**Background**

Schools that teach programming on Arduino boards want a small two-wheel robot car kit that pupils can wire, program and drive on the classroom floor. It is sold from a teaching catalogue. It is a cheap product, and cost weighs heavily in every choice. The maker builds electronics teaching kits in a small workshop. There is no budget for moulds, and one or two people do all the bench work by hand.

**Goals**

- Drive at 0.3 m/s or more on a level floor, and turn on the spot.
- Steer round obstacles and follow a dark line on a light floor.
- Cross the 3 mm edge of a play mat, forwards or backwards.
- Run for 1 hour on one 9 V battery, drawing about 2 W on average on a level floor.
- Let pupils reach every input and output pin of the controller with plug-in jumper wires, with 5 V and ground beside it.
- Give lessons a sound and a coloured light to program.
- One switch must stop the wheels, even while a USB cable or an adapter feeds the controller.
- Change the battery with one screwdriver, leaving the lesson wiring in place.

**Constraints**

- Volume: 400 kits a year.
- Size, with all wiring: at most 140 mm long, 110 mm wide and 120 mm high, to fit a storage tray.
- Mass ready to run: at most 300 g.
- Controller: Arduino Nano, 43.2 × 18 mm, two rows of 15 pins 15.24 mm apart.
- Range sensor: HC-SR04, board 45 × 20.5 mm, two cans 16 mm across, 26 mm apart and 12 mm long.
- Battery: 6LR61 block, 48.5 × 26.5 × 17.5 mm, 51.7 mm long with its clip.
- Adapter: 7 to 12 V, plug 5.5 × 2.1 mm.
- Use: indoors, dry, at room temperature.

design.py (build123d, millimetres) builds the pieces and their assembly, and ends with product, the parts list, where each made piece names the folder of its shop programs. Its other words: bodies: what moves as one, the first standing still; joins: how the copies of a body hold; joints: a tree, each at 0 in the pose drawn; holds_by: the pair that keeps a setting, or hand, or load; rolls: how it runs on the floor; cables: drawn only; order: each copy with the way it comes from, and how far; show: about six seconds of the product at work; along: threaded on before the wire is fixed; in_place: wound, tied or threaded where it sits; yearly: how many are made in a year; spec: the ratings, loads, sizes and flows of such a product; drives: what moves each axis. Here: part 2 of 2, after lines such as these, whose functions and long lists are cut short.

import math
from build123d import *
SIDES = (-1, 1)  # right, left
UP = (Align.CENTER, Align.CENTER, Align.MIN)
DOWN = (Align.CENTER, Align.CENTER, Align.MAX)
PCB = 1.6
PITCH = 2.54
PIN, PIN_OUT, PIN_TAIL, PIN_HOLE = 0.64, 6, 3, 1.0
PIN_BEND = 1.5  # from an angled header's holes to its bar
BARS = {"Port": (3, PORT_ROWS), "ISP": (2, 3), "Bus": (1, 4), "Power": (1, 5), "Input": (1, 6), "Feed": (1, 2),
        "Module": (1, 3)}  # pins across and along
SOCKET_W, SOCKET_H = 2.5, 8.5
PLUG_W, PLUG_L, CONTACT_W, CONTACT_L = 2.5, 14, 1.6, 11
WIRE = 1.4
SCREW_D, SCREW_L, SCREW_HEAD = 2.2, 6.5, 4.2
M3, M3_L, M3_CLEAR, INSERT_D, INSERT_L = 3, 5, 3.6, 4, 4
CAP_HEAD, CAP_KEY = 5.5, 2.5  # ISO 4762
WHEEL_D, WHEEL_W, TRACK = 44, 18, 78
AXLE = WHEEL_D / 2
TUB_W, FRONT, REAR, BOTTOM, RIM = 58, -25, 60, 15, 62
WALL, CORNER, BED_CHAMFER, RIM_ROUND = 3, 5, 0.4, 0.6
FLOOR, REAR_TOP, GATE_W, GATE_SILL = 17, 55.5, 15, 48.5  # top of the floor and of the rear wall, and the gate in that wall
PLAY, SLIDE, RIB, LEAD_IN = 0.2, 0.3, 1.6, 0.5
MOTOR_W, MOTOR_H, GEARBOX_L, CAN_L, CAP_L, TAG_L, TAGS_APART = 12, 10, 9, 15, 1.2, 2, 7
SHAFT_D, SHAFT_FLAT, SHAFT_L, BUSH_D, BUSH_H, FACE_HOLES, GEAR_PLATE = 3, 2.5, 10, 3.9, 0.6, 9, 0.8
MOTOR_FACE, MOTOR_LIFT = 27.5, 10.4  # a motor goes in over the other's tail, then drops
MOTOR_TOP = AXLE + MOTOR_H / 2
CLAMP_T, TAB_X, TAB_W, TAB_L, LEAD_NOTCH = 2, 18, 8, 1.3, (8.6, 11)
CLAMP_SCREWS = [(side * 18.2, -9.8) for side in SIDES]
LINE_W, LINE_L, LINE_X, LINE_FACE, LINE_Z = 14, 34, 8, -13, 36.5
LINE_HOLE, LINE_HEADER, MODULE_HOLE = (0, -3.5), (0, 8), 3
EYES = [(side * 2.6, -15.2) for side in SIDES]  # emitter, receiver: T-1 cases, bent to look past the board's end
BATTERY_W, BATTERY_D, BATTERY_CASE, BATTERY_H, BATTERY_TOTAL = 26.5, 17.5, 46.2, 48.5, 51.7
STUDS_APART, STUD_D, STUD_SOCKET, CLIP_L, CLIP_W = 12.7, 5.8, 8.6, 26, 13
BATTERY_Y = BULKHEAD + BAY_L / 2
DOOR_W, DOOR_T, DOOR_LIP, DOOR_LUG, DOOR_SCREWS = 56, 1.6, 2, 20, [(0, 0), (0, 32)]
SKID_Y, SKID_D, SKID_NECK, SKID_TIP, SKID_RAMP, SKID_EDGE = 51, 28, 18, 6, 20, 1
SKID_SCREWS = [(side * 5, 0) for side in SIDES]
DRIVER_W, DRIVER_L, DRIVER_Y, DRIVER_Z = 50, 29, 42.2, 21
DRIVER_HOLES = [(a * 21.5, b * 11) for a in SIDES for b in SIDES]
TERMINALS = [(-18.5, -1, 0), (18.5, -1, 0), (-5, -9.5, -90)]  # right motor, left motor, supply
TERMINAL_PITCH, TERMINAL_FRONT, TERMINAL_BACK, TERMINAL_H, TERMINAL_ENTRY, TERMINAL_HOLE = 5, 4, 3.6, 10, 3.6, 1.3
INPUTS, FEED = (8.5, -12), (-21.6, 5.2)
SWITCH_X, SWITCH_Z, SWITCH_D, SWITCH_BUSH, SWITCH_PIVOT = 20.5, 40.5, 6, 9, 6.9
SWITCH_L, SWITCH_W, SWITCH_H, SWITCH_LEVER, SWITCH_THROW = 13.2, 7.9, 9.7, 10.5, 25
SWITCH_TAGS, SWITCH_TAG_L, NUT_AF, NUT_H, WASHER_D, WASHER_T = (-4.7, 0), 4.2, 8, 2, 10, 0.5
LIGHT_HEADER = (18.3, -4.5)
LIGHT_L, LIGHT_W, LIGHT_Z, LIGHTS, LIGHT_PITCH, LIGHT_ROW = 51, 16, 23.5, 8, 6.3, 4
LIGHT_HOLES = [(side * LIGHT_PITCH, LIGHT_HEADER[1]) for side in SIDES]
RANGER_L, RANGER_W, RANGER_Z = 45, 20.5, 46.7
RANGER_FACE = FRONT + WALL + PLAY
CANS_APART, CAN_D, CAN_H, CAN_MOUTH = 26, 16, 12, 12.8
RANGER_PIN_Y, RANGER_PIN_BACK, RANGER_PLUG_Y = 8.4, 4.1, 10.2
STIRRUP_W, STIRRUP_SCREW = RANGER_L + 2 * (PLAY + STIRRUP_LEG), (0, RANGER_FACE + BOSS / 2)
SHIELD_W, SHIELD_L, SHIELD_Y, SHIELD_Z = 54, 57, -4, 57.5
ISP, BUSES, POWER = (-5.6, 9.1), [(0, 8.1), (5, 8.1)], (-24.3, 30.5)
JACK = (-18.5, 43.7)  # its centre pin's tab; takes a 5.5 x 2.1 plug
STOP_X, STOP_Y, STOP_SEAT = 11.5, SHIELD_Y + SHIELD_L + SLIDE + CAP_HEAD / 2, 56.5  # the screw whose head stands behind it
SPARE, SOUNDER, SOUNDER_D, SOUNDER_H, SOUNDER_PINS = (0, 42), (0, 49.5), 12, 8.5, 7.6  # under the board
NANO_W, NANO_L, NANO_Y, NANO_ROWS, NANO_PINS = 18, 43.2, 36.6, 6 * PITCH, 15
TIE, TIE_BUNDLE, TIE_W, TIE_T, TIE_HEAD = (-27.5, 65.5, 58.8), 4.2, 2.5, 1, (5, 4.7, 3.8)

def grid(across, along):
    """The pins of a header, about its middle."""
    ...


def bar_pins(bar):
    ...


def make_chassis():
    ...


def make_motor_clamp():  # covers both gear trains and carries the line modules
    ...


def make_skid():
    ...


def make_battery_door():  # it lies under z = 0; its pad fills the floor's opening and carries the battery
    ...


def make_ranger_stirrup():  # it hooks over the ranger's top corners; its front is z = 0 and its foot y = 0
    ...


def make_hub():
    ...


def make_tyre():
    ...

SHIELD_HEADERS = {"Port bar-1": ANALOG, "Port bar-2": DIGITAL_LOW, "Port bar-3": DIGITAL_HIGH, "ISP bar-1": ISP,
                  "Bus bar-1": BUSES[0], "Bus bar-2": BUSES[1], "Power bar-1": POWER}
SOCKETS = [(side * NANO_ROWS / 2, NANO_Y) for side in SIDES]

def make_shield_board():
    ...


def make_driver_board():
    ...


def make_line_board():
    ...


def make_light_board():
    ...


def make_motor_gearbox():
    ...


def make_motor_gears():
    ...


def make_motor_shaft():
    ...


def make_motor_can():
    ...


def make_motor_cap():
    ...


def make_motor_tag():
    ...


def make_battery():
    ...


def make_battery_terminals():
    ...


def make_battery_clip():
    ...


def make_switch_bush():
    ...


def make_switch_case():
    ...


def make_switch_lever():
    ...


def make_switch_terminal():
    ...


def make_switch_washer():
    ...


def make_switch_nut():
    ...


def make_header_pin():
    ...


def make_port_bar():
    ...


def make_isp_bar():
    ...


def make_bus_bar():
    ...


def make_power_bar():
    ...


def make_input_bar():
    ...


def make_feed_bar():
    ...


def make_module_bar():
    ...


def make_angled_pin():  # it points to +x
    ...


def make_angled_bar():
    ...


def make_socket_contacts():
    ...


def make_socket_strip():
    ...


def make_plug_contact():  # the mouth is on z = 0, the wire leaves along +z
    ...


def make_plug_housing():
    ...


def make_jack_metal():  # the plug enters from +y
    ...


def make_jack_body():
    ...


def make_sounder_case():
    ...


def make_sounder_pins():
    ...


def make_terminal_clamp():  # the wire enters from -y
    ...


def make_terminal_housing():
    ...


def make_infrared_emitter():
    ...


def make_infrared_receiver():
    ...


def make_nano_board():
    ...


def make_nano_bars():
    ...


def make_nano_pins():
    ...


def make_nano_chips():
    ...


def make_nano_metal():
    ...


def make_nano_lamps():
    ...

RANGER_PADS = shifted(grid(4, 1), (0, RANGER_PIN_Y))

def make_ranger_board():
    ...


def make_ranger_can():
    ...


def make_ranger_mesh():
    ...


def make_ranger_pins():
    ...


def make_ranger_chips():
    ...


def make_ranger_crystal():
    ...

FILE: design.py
# ---------------------------------------------------------------- bought: screws, inserts and the tie

def pan_screw(d, long, head, high, point):
    with BuildPart() as screw:
        with BuildSketch(Plane.XZ) as half:
            Polygon((0, high), (0, -long), (0.2 * d, -long), (d / 2, point - long), (d / 2, 0), (head / 2, 0), (head / 2, high), align=None)
            fillet(half.vertices().group_by(Axis.Y)[-1].sort_by(Axis.X)[-1], high / 2)
        revolve(axis=Axis.Z)
        with Locations(*[Location((0, 0, high), turn) for turn in (0, 90)]):
            Box(head / 2, d / 5, high, mode=Mode.SUBTRACT)
    return screw.part


def make_screw():
    return pan_screw(SCREW_D, SCREW_L, SCREW_HEAD, 1.8, 1.8)


def make_door_screw():
    return pan_screw(M3, M3_L, 5.6, 2.4, 0.4)


def make_stop_screw():
    with BuildPart() as screw:
        Cylinder(CAP_HEAD / 2, M3, align=UP)
        Cylinder(M3 / 2, M3_L, align=DOWN)
        chamfer(screw.edges().group_by(Axis.Z)[0] + screw.edges().group_by(Axis.Z)[-1], 0.3)
        with BuildSketch(Plane.XY.offset(M3)):
            RegularPolygon(CAP_KEY / 2, 6, major_radius=False)
        extrude(amount=-M3 / 2, mode=Mode.SUBTRACT)
    return screw.part


def make_insert():
    with BuildPart() as insert:
        Cylinder(INSERT_D / 2, INSERT_L, align=DOWN)
        Cylinder(M3 / 2, INSERT_L, align=DOWN, mode=Mode.SUBTRACT)
    return insert.part


def make_cable_tie():  # the bundle runs along y
    r = TIE_BUNDLE / 2
    with BuildPart() as tie:
        with Locations((1.8, -0.5, r + 0.4)):
            Box(*TIE_HEAD, align=UP)
        fillet(tie.edges().filter_by(Axis.Z), 0.9)
        with Locations(*[(1.8 + side * 0.9, -0.5, r + 0.4 + TIE_HEAD[2]) for side in SIDES]):  # beside the tail, cut flush
            Box(0.6, TIE_W + 0.4, 2, mode=Mode.SUBTRACT)
        with BuildSketch(Plane.XZ):
            Circle(r + TIE_T)
            Rectangle(r + TIE_T, r + TIE_T, align=(Align.MIN, Align.MIN))
            Circle(r, mode=Mode.SUBTRACT)
        extrude(amount=TIE_W / 2, both=True)
    return tie.part


# ---------------------------------------------------------------- places

def axle(side, x):
    return Plane((side * x, 0, AXLE), x_dir=(0, -side, 0), z_dir=(side, 0, 0)).location


def rearward(x, y, z):
    return Plane((x, y, z), x_dir=(-1, 0, 0), z_dir=(0, 1, 0)).location


def forward(x, y, z):
    return Plane((x, y, z), x_dir=(1, 0, 0), z_dir=(0, -1, 0)).location


def downward(x, y, z):
    return Location((x, y, z), (180, 0, 0))


MOTORS = [axle(side, MOTOR_FACE) for side in SIDES]
WHEELS = [axle(side, TRACK / 2) for side in SIDES]
BATTERY = Plane((BATTERY_TOTAL / 2, BATTERY_Y, FLOOR + BATTERY_W / 2), x_dir=(0, 0, 1), z_dir=(-1, 0, 0)).location
SWITCH = Plane((SWITCH_X, REAR - WALL, SWITCH_Z), x_dir=(0, 0, 1), z_dir=(0, 1, 0)).location
RANGER = forward(0, RANGER_FACE, RANGER_Z)
CANS = [RANGER * Pos(side * CANS_APART / 2, 0) for side in SIDES]
STIRRUP = rearward(0, RANGER_FACE, FLOOR)
STOP = Pos(STOP_X, STOP_Y, STOP_SEAT)
SHIELD = Pos(0, SHIELD_Y, SHIELD_Z)
DRIVER = Pos(0, DRIVER_Y, DRIVER_Z)
LIGHT = rearward(0, REAR, LIGHT_Z)
LINES = [forward(side * LINE_X, LINE_FACE, LINE_Z) for side in SIDES]


def on(board, at, turn=0):
    return board * Pos(at[0], at[1], PCB) * Rot(0, 0, turn)


def under(board, at, turn=0):
    return board * Pos(at[0], at[1], 0) * Rot(0, 0, turn) * Rot(180, 0, 0)


NANO = on(SHIELD, (0, NANO_Y)) * Pos(0, 0, SOCKET_H + PITCH)
ANGLED = under(SHIELD, SPARE, -90)
BLOCKS = [on(DRIVER, (x, y), turn) for x, y, turn in TERMINALS]
POLES = [block * Pos(side * TERMINAL_PITCH / 2, 0) for block in BLOCKS for side in SIDES]
TAGS = [motor * Pos(side * TAGS_APART / 2, 0, -GEARBOX_L - CAN_L) for motor in MOTORS for side in SIDES]
HEADERS = {**{bar: ("Shield board-1", on(SHIELD, at)) for bar, at in SHIELD_HEADERS.items()},  # each bar's board and place
           "Input bar-1": ("Driver board-1", on(DRIVER, INPUTS, -90)), "Feed bar-1": ("Driver board-1", on(DRIVER, FEED)),
           "Module bar-1": ("Line board-1", under(LINES[0], LINE_HEADER, 90)), "Module bar-2": ("Line board-2", under(LINES[1], LINE_HEADER, 90)),
           "Module bar-3": ("Light board-1", on(LIGHT, LIGHT_HEADER, 90))}
PINS = [(bar, place * Pos(*at)) for bar, (board, place) in HEADERS.items() for at in bar_pins(bar)]
SCREWS = [*[("skid", Pos(x, SKID_Y + y, FLOOR)) for x, y in SKID_SCREWS],  # what each holds, and its place
          *[("line modules", on(board, LINE_HOLE)) for board in LINES],
          *[("clamp", Pos(x, y, MOTOR_TOP + CLAMP_T)) for x, y in CLAMP_SCREWS],
          *[("driver", on(DRIVER, at)) for at in DRIVER_HOLES],
          *[("light stick", on(LIGHT, at)) for at in LIGHT_HOLES],
          ("stirrup", downward(*STIRRUP_SCREW, BOTTOM))]


def screws_of(held):
    return [f"Screw-{k}" for k, (own, place) in enumerate(SCREWS, 1) if own == held]


def bars(name):
    return [place for bar, (board, place) in HEADERS.items() if bar.startswith(name)]


def pins_of(bar):
    return [f"Header pin-{k}" for k, (own, place) in enumerate(PINS, 1) if own == bar]


# The ends of the wires: the pin that takes a plug, if any, and the place

def plug(bar, pin, turn=0):
    return pins_of(bar)[pin], HEADERS[bar][1] * Pos(*bar_pins(bar)[pin], PITCH) * Rot(0, 0, turn)


def port(number, column, row):
    """Ports 1 (analogue) to 3. Rows count from the front; columns 0, 1, 2 are signal, 5 V and ground."""
    return plug(f"Port bar-{number}", 3 * row + (2 - column if number == 1 else column))


def module(number, pin):
    return plug(f"Module bar-{number}", pin, 90)


def driver(pin):
    return plug("Input bar-1", pin, 90)


def power(pin):
    return plug("Power bar-1", pin)


def feed(pin):
    return plug("Feed bar-1", pin)


def ranger(pin):
    return "Ranger pins-1", RANGER * Pos(RANGER_PADS[pin][0], RANGER_PLUG_Y, -RANGER_PIN_BACK) * Rot(-90, 0, 0)


def spare(pin):
    return f"Angled pin-{pin + 1}", ANGLED * Pos(PIN_BEND + PITCH, grid(1, 3)[pin][1], PITCH / 2) * Rot(0, 90, 0) * Rot(0, 0, -90)


def terminal(block, pole):
    return None, POLES[2 * block + pole] * Pos(0, 0.7, TERMINAL_ENTRY) * Rot(90, 0, 0)


def motor_tag(motor, pole):
    return None, TAGS[2 * motor + pole] * Pos(0, -0.7, -TAG_L / 2) * Rot(90, 0, 0)


def clip_lead(side):
    return None, BATTERY * Pos(CLIP_L / 2, side * 1.2, BATTERY_CASE + 2.5) * Rot(0, 90, 0)


def switch_tag(number):
    return None, SWITCH * Pos(SWITCH_TAGS[number], 0, -SWITCH_H - SWITCH_TAG_L) * Rot(180, 0, 0)


WIRES = [  # colour, start, way, end
    # ranger: ground, echo on D12, trigger on D11, 5 V
    ("yellow", port(3, 2, 3), [(19, 32, 86), (12, 22, 95.5), (4, 5, 101), (-1, -11.5, 96), (-3, -17, 84.5)], ranger(0)),
    ("orange", port(3, 0, 4), [(14, 34.5, 86.5), (9.5, 24, 97), (4.5, 5, 103), (1.5, -11.5, 95), (0, -16.5, 84)], ranger(1)),
    ("red", port(3, 0, 3), [(15.5, 32.5, 86), (10, 20.5, 98.5), (6.5, 7, 102.5), (4, -11.5, 93.5), (2, -17, 82)], ranger(2)),
    ("brown", port(3, 1, 3), [(18, 32, 89), (14.5, 13.5, 97), (9.5, 2, 94.5), (7.5, -9.5, 90.5), (5.5, -15.5, 82)], ranger(3)),
    # driver inputs on D2 to D7, round the left wall and in through its windows
    ("yellow", port(2, 0, 7), [(20, 17.5, 83), (27, 13.5, 82), (40, 11, 72), (40, 13, 51), (27, 21.5, 50.5), (18, 26, 49.5)], driver(3)),
    ("green", port(2, 0, 6), [(16.5, 17, 81), (19.5, 12.5, 82.5), (37.5, 7, 69.5), (37.5, 19, 51), (29.5, 27, 51), (19, 30, 49)], driver(4)),
    ("blue", port(2, 0, 5), [(21.5, 6.5, 83.5), (26.5, 3, 81.5), (39, 11, 70.5), (42, 25, 48.5), (28.5, 34.5, 50.5), (20.5, 33.5, 49.5)], driver(5)),
    ("orange", port(2, 0, 4), [(19, 7, 84.5), (29.5, 2, 84), (36, 1.5, 76.5), (36, 8, 52.5), (26.5, 14.5, 50.5), (16.5, 22.5, 51), (11, 27, 48)], driver(2)),
    ("red", port(2, 0, 3), [(23, 3, 84), (34, -1, 78), (33.5, 2.5, 52.5), (25.5, 8, 51.5), (16, 19, 53), (10, 28.5, 48.5)], driver(1)),
    ("brown", port(2, 0, 2), [(19.5, 4, 84), (27, -1.5, 83.5), (33.5, -4.5, 75), (31, -2.5, 53.5), (26.5, 0, 51), (13.5, 17, 54), (5, 27.5, 49.5)], driver(0)),
    # left line module on A3, down the gap behind the ranger
    ("green", port(1, 2, 4), [(-15, 14.5, 91.5), (-12.5, 13, 95), (0, -6, 96.5), (2.5, -14, 75.5), (11, -9, 60.5), (14.5, -2, 56.5),
                              (13.5, 8, 53), (11, 10, 50.5), (8, 10, 47.5)], module(2, 0)),
    ("purple", port(1, 1, 4), [(-13, 14.5, 95.5), (-11, 9, 101), (-1, -8, 97), (3.5, -15.5, 75), (14, -8, 59), (16, -3, 57),
                               (15, 12, 53.5), (10.5, 12.5, 48)], module(2, 1)),
    ("blue", port(1, 0, 4), [(-14, 11.5, 95.5), (-9, 8.5, 100), (4, -7.5, 90.5), (6.5, -12.5, 75), (17, -6.5, 59), (18.5, -3, 57),
                             (17, 9, 54), (15, 10.5, 53), (11, 10.5, 48)], module(2, 2)),
    # light stick on D13, down the same gap and out through the rear wall
    ("white", port(3, 0, 5), [(14, 40, 83.5), (11, 31.5, 99), (9.5, 14.5, 102.5), (7, -2.5, 94.5), (5, -11, 75.5), (5, -9, 60),
                              (4, 0.5, 54.5), (-9.5, 10, 54.5), (-21, 22, 52), (-19, 44.5, 38), (-20.5, 62, 34), (-21, 72, 33),
                              (-21, 81.5, 29), (-21, 83.5, 24), (-21, 82, 20.5)], module(3, 0)),
    ("grey", port(3, 1, 5), [(14.5, 36, 92.5), (13, 30.5, 99), (11, 10, 100), (11, -1, 92), (9, -7, 79), (7, -8, 60),
                             (5.5, 0.5, 53.5), (-9, 12, 54), (-21, 24.5, 53), (-18.5, 50.5, 38), (-18, 60, 34), (-18.5, 72, 33),
                             (-18.5, 81.5, 29), (-18.5, 83.5, 24), (-18.5, 82, 20.5)], module(3, 1)),
    ("black", port(3, 2, 5), [(18, 40.5, 85), (12, 30.5, 101), (8.5, 7, 102.5), (10, -2, 95), (9, -8.5, 82), (9, -8, 60.5),
                              (7, 1, 53), (-8, 13.5, 54), (-18, 22.5, 54.5), (-17, 50.5, 37), (-16, 61, 34), (-16, 72, 33),
                              (-16, 81.5, 29), (-16, 83.5, 24), (-16, 82, 20.5)], module(3, 2)),
    # right line module on A2: 120 long, which lets the shield come right out with them plugged on
    ("orange", spare(0), [(1.5, 14, 52.5), (-0.5, 15.5, 46), (-1, 21.5, 44.5), (0.5, 26.5, 46.5), (6, 42, 47.5), (-4.5, 49, 44), (-10, 47.5, 45.5),
                          (-13.5, 43.5, 48.5), (-12, 23.5, 54.5)], module(1, 2)),
    ("red", spare(1), [(-1, 14.5, 52), (-3, 16, 46.5), (-3, 24.5, 45), (-1, 28, 47), (6.5, 44.5, 48.5), (-1.5, 52, 42), (-12.5, 39, 40.5),
                       (-12, 33.5, 42.5), (-10, 21.5, 45.5)], module(1, 1)),
    ("brown", spare(2), [(-4.5, 14.5, 52.5), (-7, 16, 47), (-7, 19.5, 45), (-3, 29.5, 47), (2, 45, 47.5), (-3.5, 52, 48), (-14.5, 46, 55),
                         (-12.5, 33.5, 54), (-11, 21, 49)], module(1, 0)),
    # 9 V and ground for the shield, looped in the tie; their plugs stand upright, as on straight pins
    ("red", power(0), [(-24.5, 26.5, 82.5), (-24.5, 33, 81.5), (-24, 41.5, 69), (-25.5, 58.5, 59.5), (-28.5, 71, 56.5), (-28.5, 79, 54.5),
                       (-31, 84, 57), (-32.5, 83.5, 64), (-31, 78, 67), (-28.5, 65, 58.5), (-39.5, 47, 59), (-43.5, 33.5, 54.5),
                       (-31, 26.5, 52), (-22, 34, 51.5), (-21.5, 35.5, 51)], feed(0)),
    ("yellow", power(1), [(-22.5, 29, 82), (-21.5, 35.5, 80.5), (-23, 44, 71.5), (-24.5, 53.5, 64), (-26.5, 68.5, 57.5), (-24, 79.5, 51.5),
                          (-25.5, 86, 54.5), (-25.5, 85.5, 62.5), (-25, 83, 64.5), (-27, 66.5, 60), (-36.5, 50, 62), (-39.5, 34, 56),
                          (-27, 35.5, 51), (-22.5, 40.5, 50)], feed(1)),
    # battery and switch; the clip's leads are long enough for the battery to come out
    ("black", clip_lead(1), [(-22, 23, 55.5), (-22.5, 34, 54.5), (-22, 39.5, 41), (-16.5, 36.5, 31.5)], terminal(2, 0)),
    ("red", clip_lead(-1), [(-17.5, 24, 53), (-16.5, 37, 55), (-16.5, 46, 51), (-12, 50.5, 38), (-5.5, 46, 32), (4, 38.5, 33), (10, 36, 36),
                            (14, 36, 38)], switch_tag(1)),
    ("red", switch_tag(0), [(10, 32, 43.5), (7, 32, 44.5), (-8.5, 33.5, 42.5), (-11.5, 33.5, 39.5), (-13, 32.5, 32.5)], terminal(2, 1)),
    # motor leads, through the clamp and over the battery
    ("black", motor_tag(0, 0), [(-2, 0, 37.5), (-3, 7, 45), (-6.5, 20.5, 47), (-10, 27, 42.5), (-19.5, 35, 28.5)], terminal(0, 0)),
    ("red", motor_tag(0, 1), [(-1.5, 3.5, 37), (-1, 5, 42.5), (-6, 21, 49.5), (-8, 27, 43.5), (-14.5, 32, 31)], terminal(0, 1)),
    ("black", motor_tag(1, 0), [(2, 3.5, 38), (4, 6, 45.5), (12, 15, 52), (18.5, 24, 47.5), (19, 30.5, 34)], terminal(1, 0)),
    ("red", motor_tag(1, 1), [(2, -3, 34.5), (4, 3.5, 49.5), (15.5, 17, 52), (21.5, 25.5, 44), (22, 30.5, 34)], terminal(1, 1)),
]
INSULATION = {"yellow": "#f2d232", "orange": "#f4733c", "red": "#d8323c", "brown": "#7d5548", "green": "#23756a", "blue": "#2b449e",
              "purple": "#6d5c9c", "white": "#efefef", "grey": "#8e8e92", "black": "#222224"}
PLUGS = [end for colour, start, way, finish in WIRES for end in (start, finish) if end[0]]


def cable(colour, start, way, finish):
    """A wire leaves each end along its z, and runs smoothly through the points of its way."""
    def leaving(pins, place):
        along = (place * Pos(0, 0, 1)).position - place.position
        return [place.position + along * z for z in ((CONTACT_L + 0.6, PLUG_L) if pins else (0,))], along
    (first, out), (last, back) = leaving(*start), leaving(*finish)
    points = [*first, *map(Vector, way), *reversed(last)]
    bends = [((b - a).normalized() * (c - b).length + (c - b).normalized() * (b - a).length).normalized()
             for a, b, c in zip(points[len(first) - 1:], points[len(first):-len(last)], points[len(first) + 1:])]
    ways = [out] * len(first) + bends + [-back] * len(last)
    return {"d": WIRE, "finish": f"{INSULATION[colour]} plastic", "through": [["chassis", tuple(p), tuple(d)] for p, d in zip(points, ways)]}


if __name__ == "__main__":
    hub, tyre, screw, line_board = make_hub(), make_tyre(), make_screw(), make_line_board()
    door_screw, insert = make_door_screw(), make_insert()
    gearbox, gears, shaft = make_motor_gearbox(), make_motor_gears(), make_motor_shaft()
    can, cap, tag, switch_terminal = make_motor_can(), make_motor_cap(), make_motor_tag(), make_switch_terminal()
    port_bar, bus_bar, module_bar, pin, angled_pin = make_port_bar(), make_bus_bar(), make_module_bar(), make_header_pin(), make_angled_pin()
    strip, contacts = make_socket_strip(), make_socket_contacts()
    block, clamp, housing, contact = make_terminal_housing(), make_terminal_clamp(), make_plug_housing(), make_plug_contact()
    emitter, receiver, ranger_can, mesh = make_infrared_emitter(), make_infrared_receiver(), make_ranger_can(), make_ranger_mesh()
    assembly = Compound(children=[
        Location((0, 0, 0)) * make_chassis(),  # Chassis-1
        Location((0, SKID_Y, 0)) * make_skid(),  # Skid-1
        Location((0, 0, MOTOR_TOP)) * make_motor_clamp(),  # Motor clamp-1
        STIRRUP * make_ranger_stirrup(),  # Ranger stirrup-1
        Location((0, 0, BOTTOM)) * make_battery_door(),  # Battery door-1
        *[downward(x, y, BOTTOM) * insert for x, y in DOOR_SCREWS],  # Door insert
        *[downward(x, y, BOTTOM - DOOR_T) * door_screw for x, y in DOOR_SCREWS],  # Door screw
        STOP * insert,  # Stop insert-1
        STOP * make_stop_screw(),  # Stop screw-1
        *[place * screw for held, place in SCREWS],  # Screw
        *[place * hub for place in WHEELS],  # Hub
        *[place * tyre for place in WHEELS],  # Tyre
        *[place * gearbox for place in MOTORS],  # Motor gearbox
        *[place * gears for place in MOTORS],  # Motor gears
        *[place * shaft for place in MOTORS],  # Motor shaft
        *[place * can for place in MOTORS],  # Motor can
        *[place * cap for place in MOTORS],  # Motor cap
        *[place * tag for place in TAGS[0::2]],  # Motor minus tag
        *[place * tag for place in TAGS[1::2]],  # Motor plus tag
        BATTERY * make_battery(),  # Battery-1
        BATTERY * make_battery_terminals(),  # Battery terminals-1
        BATTERY * make_battery_clip(),  # Battery clip-1
        SWITCH * make_switch_bush(),  # Switch bush-1
        SWITCH * make_switch_case(),  # Switch case-1
        SWITCH * make_switch_lever(),  # Switch lever-1
        *[SWITCH * Pos(x, 0, -SWITCH_H) * switch_terminal for x in SWITCH_TAGS],  # Switch terminal
        SWITCH * Pos(0, 0, WALL) * make_switch_washer(),  # Switch washer-1
        SWITCH * Pos(0, 0, WALL + WASHER_T) * make_switch_nut(),  # Switch nut-1
        DRIVER * make_driver_board(),  # Driver board-1
        *[place * block for place in BLOCKS],  # Terminal housing
        *[place * clamp for place in POLES],  # Terminal clamp
        bars("Input")[0] * make_input_bar(),  # Input bar-1
        bars("Feed")[0] * make_feed_bar(),  # Feed bar-1
        *[place * line_board for place in LINES],  # Line board
        *[on(place, EYES[0]) * emitter for place in LINES],  # Infrared emitter
        *[on(place, EYES[1]) * receiver for place in LINES],  # Infrared receiver
        LIGHT * make_light_board(),  # Light board-1
        *[place * module_bar for place in bars("Module")],  # Module bar
        RANGER * make_ranger_board(),  # Ranger board-1
        *[place * ranger_can for place in CANS],  # Ranger can
        *[place * mesh for place in CANS],  # Ranger mesh
        RANGER * make_ranger_pins(),  # Ranger pins-1
        RANGER * make_ranger_chips(),  # Ranger chips-1
        RANGER * make_ranger_crystal(),  # Ranger crystal-1
        SHIELD * make_shield_board(),  # Shield board-1
        *[place * port_bar for place in bars("Port")],  # Port bar
        on(SHIELD, ISP) * make_isp_bar(),  # ISP bar-1
        *[place * bus_bar for place in bars("Bus")],  # Bus bar
        on(SHIELD, POWER) * make_power_bar(),  # Power bar-1
        *[place * pin for bar, place in PINS],  # Header pin
        ANGLED * make_angled_bar(),  # Angled bar-1
        *[ANGLED * Pos(*at) * angled_pin for at in grid(1, 3)],  # Angled pin
        *[on(SHIELD, at) * strip for at in SOCKETS],  # Socket strip
        *[on(SHIELD, at) * contacts for at in SOCKETS],  # Socket contacts
        on(SHIELD, JACK) * make_jack_body(),  # Jack body-1
        on(SHIELD, JACK) * make_jack_metal(),  # Jack metal-1
        under(SHIELD, SOUNDER) * make_sounder_case(),  # Sounder case-1
        under(SHIELD, SOUNDER) * make_sounder_pins(),  # Sounder pins-1
        NANO * make_nano_board(),  # Nano board-1
        NANO * make_nano_bars(),  # Nano bars-1
        NANO * make_nano_pins(),  # Nano pins-1
        NANO * make_nano_chips(),  # Nano chips-1
        NANO * make_nano_metal(),  # Nano metal-1
        NANO * make_nano_lamps(),  # Nano lamps-1
        *[place * housing for _, place in PLUGS],  # Plug housing
        *[place * contact for _, place in PLUGS],  # Plug contact
        Location(TIE) * make_cable_tie(),  # Cable tie-1
    ])


def unit(name, **parts):
    """The parts of one bought unit: material, finish, grams and threads of each."""
    return {part.replace("_", " "): {"bought": name, **dict(zip(("material", "finish", "grams", "threads"), data))} for part, data in parts.items()}


def bush_thread(male, start, end):
    return [{"male": male, "d": SWITCH_D, "pitch": 0.75, "from": [0, 0, start], "to": [0, 0, end]}]


def copies(number, *pieces):
    return [f"{piece}-{number}" for piece in pieces]


def pair(number, piece):
    """The two copies of a piece that belong to one unit."""
    return [f"{piece}-{2 * number - 1}", f"{piece}-{2 * number}"]


def put(names, way, travel):
    return {"put": names, "from": way, "travel": travel}


RED, YELLOW, BLACK = "#f24a50", "#e8cf1e", "#1c1c1e"
ABOVE, BELOW, AHEAD, BEHIND = [0, 0, 1], [0, 0, -1], [0, -1, 0], [0, 1, 0]
MOTOR_PARTS = ("Motor gearbox", "Motor gears", "Motor shaft", "Motor can", "Motor cap", "Motor minus tag", "Motor plus tag")
ANGLED_PINS = [f"Angled pin-{k}" for k in (1, 2, 3)]
LEVER = SWITCH_LEVER * Vector(0, 1, 0).rotate(Axis.X, -SWITCH_THROW / 2)  # from the bush to the lever's tip


def header_step(bar, way):
    return put([bar, *pins_of(bar)], way, 12)


def plug_steps(*pins):
    """The jumpers that go on these pins, each along its pin."""
    return [put(copies(k, "Plug housing", "Plug contact"), tuple((place * Pos(0, 0, 1)).position - place.position), PIN_OUT + 1)
            for k, (pin, place) in enumerate(PLUGS, 1) if pin in pins]


def line_module(k):
    return {"group": f"line module {k}", "steps": [
        {"put": [f"Line board-{k}"]},
        put(copies(k, "Infrared emitter", "Infrared receiver"), AHEAD, 8),
        header_step(f"Module bar-{k}", BEHIND)]}


product = {
    "name": "Two-wheel Arduino teaching robot kit",
    "yearly": 400,
    "pieces": {
        "Chassis": {"folder": "chassis", "material": "PLA", "finish": f"{RED} plastic"},
        "Motor clamp": {"folder": "motor_clamp", "material": "PLA", "finish": f"{RED} plastic"},
        "Skid": {"folder": "skid", "material": "PLA", "finish": f"{RED} plastic"},
        "Battery door": {"folder": "battery_door", "material": "PLA", "finish": f"{RED} plastic"},
        "Ranger stirrup": {"folder": "ranger_stirrup", "material": "PLA", "finish": f"{RED} plastic"},
        "Shield board": {"folder": "shield_board", "material": "FR4", "finish": "#232a5e plastic"},
        "Driver board": {"folder": "driver_board", "material": "FR4", "finish": "#a81c22 plastic"},
        "Line board": {"folder": "line_board", "material": "FR4", "finish": f"{BLACK} plastic"},
        "Light board": {"folder": "light_board", "material": "FR4", "finish": f"{BLACK} plastic"},
        "Screw": {"bought": f"TAPPING {SCREW_D}x{SCREW_L}"},
        "Door screw": {"bought": "ISO7045 M3x5"},
        "Door insert": {"bought": "INSERT M3x4"},
        "Stop screw": {"bought": "ISO4762 M3x5"},
        "Stop insert": {"bought": "INSERT M3x4"},
        **unit("robot wheel 44 x 18 with rubber tyre, for the 3 mm D shaft of an N20 gearmotor", Hub=("ABS", "white plastic", 4.6), Tyre=("rubber NR", "black rubber", 10.4)),
        **unit("micro gear motor 12 x 10 (N20 frame), 75:1, 6 V, 200 rpm, 0.4 A stalled", Motor_gearbox=("brass", "brass", 2.4), Motor_gears=("steel", "steel", 0.7),
               Motor_shaft=("steel", "steel", 1.2), Motor_can=("steel", "zinc steel", 5.4), Motor_cap=("pa66", "black plastic", 0.28),
               Motor_minus_tag=("brass", "tin", 0.01), Motor_plus_tag=("brass", "tin", 0.01)),
        **unit("alkaline 9 V battery 6LR61, 0.55 Ah", Battery=("steel case with cells", "#26262a paint", 45), Battery_terminals=("nickel steel", "nickel", 1)),
        **unit("T-type battery clip for a 6LR61", Battery_clip=("pvc", "black plastic", 2.4)),
        **unit("miniature toggle switch MTS-101, M6 bush, on-off, 3 A", Switch_bush=("brass", "nickel", 1.6, bush_thread(True, 0.5, SWITCH_BUSH)),
               Switch_case=("thermoset plastic", "black plastic", 1.2), Switch_lever=("brass", "chrome", 0.9), Switch_terminal=("brass", "tin", 0.06)),
        **unit("thin panel nut M6x0.75, hexagon 8, 2 thick, brass", Switch_nut=("brass", "nickel", 0.5, bush_thread(False, 0, NUT_H))),
        **unit("lock washer with inner teeth, 6.2 x 10 x 0.5", Switch_washer=("spring steel", "nickel", 0.15)),
        **unit("screw terminal MX126, 2 poles at 5 mm, 300 V, 10 A", Terminal_housing=("pa66", "#2458b8 plastic", 0.5), Terminal_clamp=("brass", "tin", 0.6)),
        **unit("infrared LED 3 mm, 940 nm, 1.3 V 20 mA 0.03 W", Infrared_emitter=("epoxy", "clear", 0.15)),
        **unit("infrared phototransistor 3 mm, 940 nm, 30 V", Infrared_receiver=("epoxy", "black plastic", 0.15)),
        **unit("ultrasonic ranger module HC-SR04, 5 V 15 mA", Ranger_board=("FR4", "#27578a plastic", 2.8), Ranger_can=("aluminium", "aluminium", 2),
               Ranger_mesh=("nylon", "black plastic", 0.03), Ranger_pins=("brass", "tin", 0.2), Ranger_chips=("epoxy", "black plastic", 0.7), Ranger_crystal=("steel", "nickel", 0.5)),
        **unit("controller module Arduino Nano, ATmega328P, fed with 5 V", Nano_board=("FR4", "#3a4f8f plastic", 2.6), Nano_bars=("pbt", "black plastic", 0.8),
               Nano_pins=("brass", "tin", 1.7), Nano_chips=("epoxy", "#2c2c30 plastic", 0.7), Nano_metal=("steel", "nickel", 0.8), Nano_lamps=("epoxy", "#efe9d6 plastic", 0.05)),
        **unit("pin header, 2.54 mm pitch, 3 A, snapped to length", Header_pin=("brass", "nickel", 0.04),
               **{f"{name}_bar": ("pbt", f"{YELLOW if name in ('Port', 'ISP', 'Bus') else BLACK} plastic", round(0.02 * across * along, 2))
                  for name, (across, along) in BARS.items()}),
        **unit("angled pin header 1x3, 2.54 mm pitch, 3 A", Angled_bar=("pbt", f"{BLACK} plastic", 0.06), Angled_pin=("brass", "nickel", 0.05)),
        **unit("socket strip 1x15 for 0.64 mm pins, 2.54 mm pitch, 3 A", Socket_strip=("pbt", "black plastic", 0.6), Socket_contacts=("phosphor bronze", "gold", 0.4)),
        **unit("barrel jack DC-005, 5.5 x 2.1, 24 V 2.5 A", Jack_body=("pbt", "black plastic", 1.2), Jack_metal=("brass", "nickel", 0.4)),
        **unit("piezo sounder 12 x 8.5, 5 V", Sounder_case=("ppo", "black plastic", 1.2), Sounder_pins=("brass", "tin", 0.025)),
        **unit("jumper wire socket plug, 1 pole, 2.54 mm, 1 A", Plug_housing=("pbt", f"{BLACK} plastic", 0.07), Plug_contact=("brass", "tin", 0.08)),
        **unit("nylon cable tie 2.5 wide, 80 N, tail cut off", Cable_tie=("pa66", "black plastic", 0.15)),
    },
    "bodies": {"chassis": ["Chassis-1"], "right wheel": copies(1, "Hub", "Tyre", "Motor shaft"), "left wheel": copies(2, "Hub", "Tyre", "Motor shaft"),
               "switch lever": ["Switch lever-1"]},
    "joins": [
        *[[f"Hub-{k}", f"Motor shaft-{k}", "press"] for k in (1, 2)],
        *[[name, "Chassis-1", "press"] for name in (*pair(1, "Door insert"), "Stop insert-1")],  # knurled, and melted in with an iron
        ["Battery clip-1", "Battery terminals-1", "press"],  # two press studs that spring on and off
        *[[pin, board, "solder"] for bar, (board, place) in HEADERS.items() for pin in pins_of(bar)],
        *[[pin, bar, "press"] for bar in HEADERS for pin in pins_of(bar)],
        *[[name, "Shield board-1", "solder"] for name in (*ANGLED_PINS, *pair(1, "Socket contacts"), "Jack metal-1", "Sounder pins-1")],
        *[[f"Terminal clamp-{k}", "Driver board-1", "solder"] for k in range(1, len(POLES) + 1)],
        *[[name, f"Line board-{k}", "solder"] for k in (1, 2) for name in copies(k, "Infrared emitter", "Infrared receiver")],
        # sockets and jumper plugs grip their pins by spring contacts, and pull off by hand
        *[["Nano pins-1", name, "press"] for name in pair(1, "Socket contacts")],
        *[[f"Plug contact-{k}", pin, "press"] for k, (pin, place) in enumerate(PLUGS, 1)],
    ],
    "joints": [
        *[{"name": name, "type": "hinge", "on": "chassis", "moves": name, "at": [side * MOTOR_FACE, 0, AXLE], "axis": [1, 0, 0]}
          for side, name in zip(SIDES, ("right wheel", "left wheel"))],
        {"name": "switch", "type": "hinge", "on": "chassis", "moves": "switch lever", "at": [SWITCH_X, REAR - WALL + SWITCH_PIVOT, SWITCH_Z],
         "axis": [1, 0, 0], "range": [0, SWITCH_THROW], "holds_by": ["Switch lever-1", "Switch bush-1"]},  # by a spring inside the switch
    ],
    "drives": [{"joint": name, "by": copies(k, "Motor gearbox", "Motor shaft"), "rated": 0.015, "peak": 0.06, "speed": 1200, "brake": False}
               for k, name in enumerate(("right wheel", "left wheel"), 1)],
    "rolls": {"along": AHEAD, "wheels": [["right wheel", "Tyre-1"], ["left wheel", "Tyre-2"]]},
    # 9 V, 0.25 A on average and 1.1 A at a reversal: battery, switch, the driver's supply terminal and its 0.75 A resettable fuse. One diode leads
    #   on to the motors' converter; another, by the red and yellow pair (0.2 A), to VIN and GND of the shield. The switch is the stop: an
    #   adapter in the jack (7 to 12 V, 0.5 A resettable fuse) or USB feeds the shield alone. There is no brake or encoder.
    # 6.5 V, 2 A: the driver's converter, for the DRV8847 (0.7 A a channel, limited to 0.42 A). Each motor, on a black and a red lead, takes
    #   0.07 A on a level floor, 0.13 A at its rating and 0.36 A stalled, which opens its 0.14 A resettable fuse.
    #   Right: D3 (PWM) and D4, red and orange. Left: D6 (PWM) and D7, green and yellow. Sleep: D5, blue. Fault: D2, brown.
    # 5 V, 2 A: the shield's converter, on the middle pins of the ports; 0.12 A on average, 0.22 A at most. Nano 25 mA, by its socket.
    #   Ranger 15 mA: trigger D11, echo D12, four jumpers. Line modules 25 mA each: A3 left, A2 right, three jumpers each.
    #   Sounder: D8, on the board. Light stick, 125 mA at full white: D13, three jumpers.
    # 3.3 V: the shield's regulator, on the power header only. The wires are 26 AWG and bear 2 A; a jumper's plug bears 1 A.
    # The motors' rail sags once the battery is under 7 V, and pauses at 6 V, before the 5 V fails. By then the battery has given 0.3 Ah: 1.2 hours.
    "cables": [cable(*wire) for wire in WIRES],
    # a wire goes in with its plugs or its terminal, and the leads are soldered to motors and switch beforehand; wires have no steps
    "order": [
        {"put": ["Chassis-1"]},
        put(pair(1, "Door insert"), BELOW, 6), put(["Stop insert-1"], ABOVE, 12),
        put(["Skid-1"], BELOW, 10), put(screws_of("skid"), ABOVE, 50),

        *[{"put": copies(k, *MOTOR_PARTS), "path": [[0, 0, MOTOR_LIFT], [-side * (SHAFT_L + 2), 0, 0], [0, 0, 35]]} for k, side in enumerate(SIDES, 1)],
        line_module(1), line_module(2),
        {"group": "clamp", "steps": [{"put": ["Motor clamp-1"]}, put(["@line module 1"], AHEAD, 15), put(["@line module 2"], AHEAD, 15),
                                     put(screws_of("line modules"), AHEAD, 10)]},
        {"put": ["@clamp"], "path": [[0, -TAB_L - PLAY, 0], [0, 0, 50]]},
        put(screws_of("clamp"), ABOVE, 40),
        *plug_steps(*pins_of("Module bar-1"), *pins_of("Module bar-2")),
        {"group": "driver", "steps": [{"put": ["Driver board-1"]}, header_step("Input bar-1", ABOVE), header_step("Feed bar-1", ABOVE),
                                      *[put([f"Terminal housing-{k}", *pair(k, "Terminal clamp")], ABOVE, 10) for k in (1, 2, 3)]]},
        put(["@driver"], ABOVE, 45),
        put(screws_of("driver"), ABOVE, 45),
        {"put": copies(1, "Switch bush", "Switch case", "Switch lever") + pair(1, "Switch terminal"), "path": [[0, -SWITCH_BUSH - PLAY, 0], list(-LEVER), [0, 0, 30]]},
        *[{"put": [name], "path": [[0, SWITCH_BUSH - WALL + PLAY, 0], list(LEVER), [0, 5, 0]]} for name in ("Switch washer-1", "Switch nut-1")],
        {"group": "light stick", "steps": [{"put": ["Light board-1"]}, header_step("Module bar-3", BEHIND)]},
        put(["@light stick"], BEHIND, 10), put(screws_of("light stick"), BEHIND, 10),
        *plug_steps(*pins_of("Input bar-1"), *pins_of("Feed bar-1"), *pins_of("Module bar-3")),
        {"group": "eyes", "steps": [
            {"put": [*copies(1, "Ranger board", "Ranger pins", "Ranger chips", "Ranger crystal"), *pair(1, "Ranger can"), *pair(1, "Ranger mesh")]},
            put(["Ranger stirrup-1"], BEHIND, 8)]},
        put(["@eyes"], ABOVE, 48), put(screws_of("stirrup"), BELOW, 10),
        {"group": "deck", "steps": [
            {"put": ["Shield board-1"]},
            put(["Angled bar-1", *ANGLED_PINS], BELOW, 8), put(["Sounder case-1", "Sounder pins-1"], BELOW, 8),
            *[header_step(bar, ABOVE) for bar in SHIELD_HEADERS],
            *[put(copies(k, "Socket strip", "Socket contacts"), ABOVE, 12) for k in (1, 2)],
            put(["Jack body-1", "Jack metal-1"], ABOVE, 15),
            put(copies(1, "Nano board", "Nano bars", "Nano pins", "Nano chips", "Nano metal", "Nano lamps"), ABOVE, 12),
            *plug_steps(*ANGLED_PINS)]},
        put(["@deck"], BEHIND, 68), put(["Stop screw-1"], ABOVE, 25),
        *plug_steps(*[pin for bar in SHIELD_HEADERS for pin in pins_of(bar)], "Ranger pins-1"),
        {"put": ["Cable tie-1"], "in_place": "tied"},
        *[put(copies(k, "Hub", "Tyre"), [side, 0, 0], 12) for k, side in enumerate(SIDES, 1)],
        {"group": "battery", "steps": [{"put": ["Battery-1", "Battery terminals-1"]}, put(["Battery clip-1"], [-1, 0, 0], 6)]},
        put(["@battery"], BELOW, 45), put(["Battery door-1"], BELOW, 20), put(pair(1, "Door screw"), BELOW, 20),
    ],
    "show": [{"move": {"switch": SWITCH_THROW}, "seconds": 0.6}, {"light": True, "seconds": 0.4},
             {"move": {"roll": 160}, "seconds": 1.8},
             {"move": {"roll": 80}, "seconds": 0.9}, {"move": {"roll": 140}, "seconds": 0.8}, {"move": {"roll": 0}, "seconds": 1.5}],
    "spec": {"grams": 240,
             "volts": 9, "watts": 2, "run_hours": 1},
}
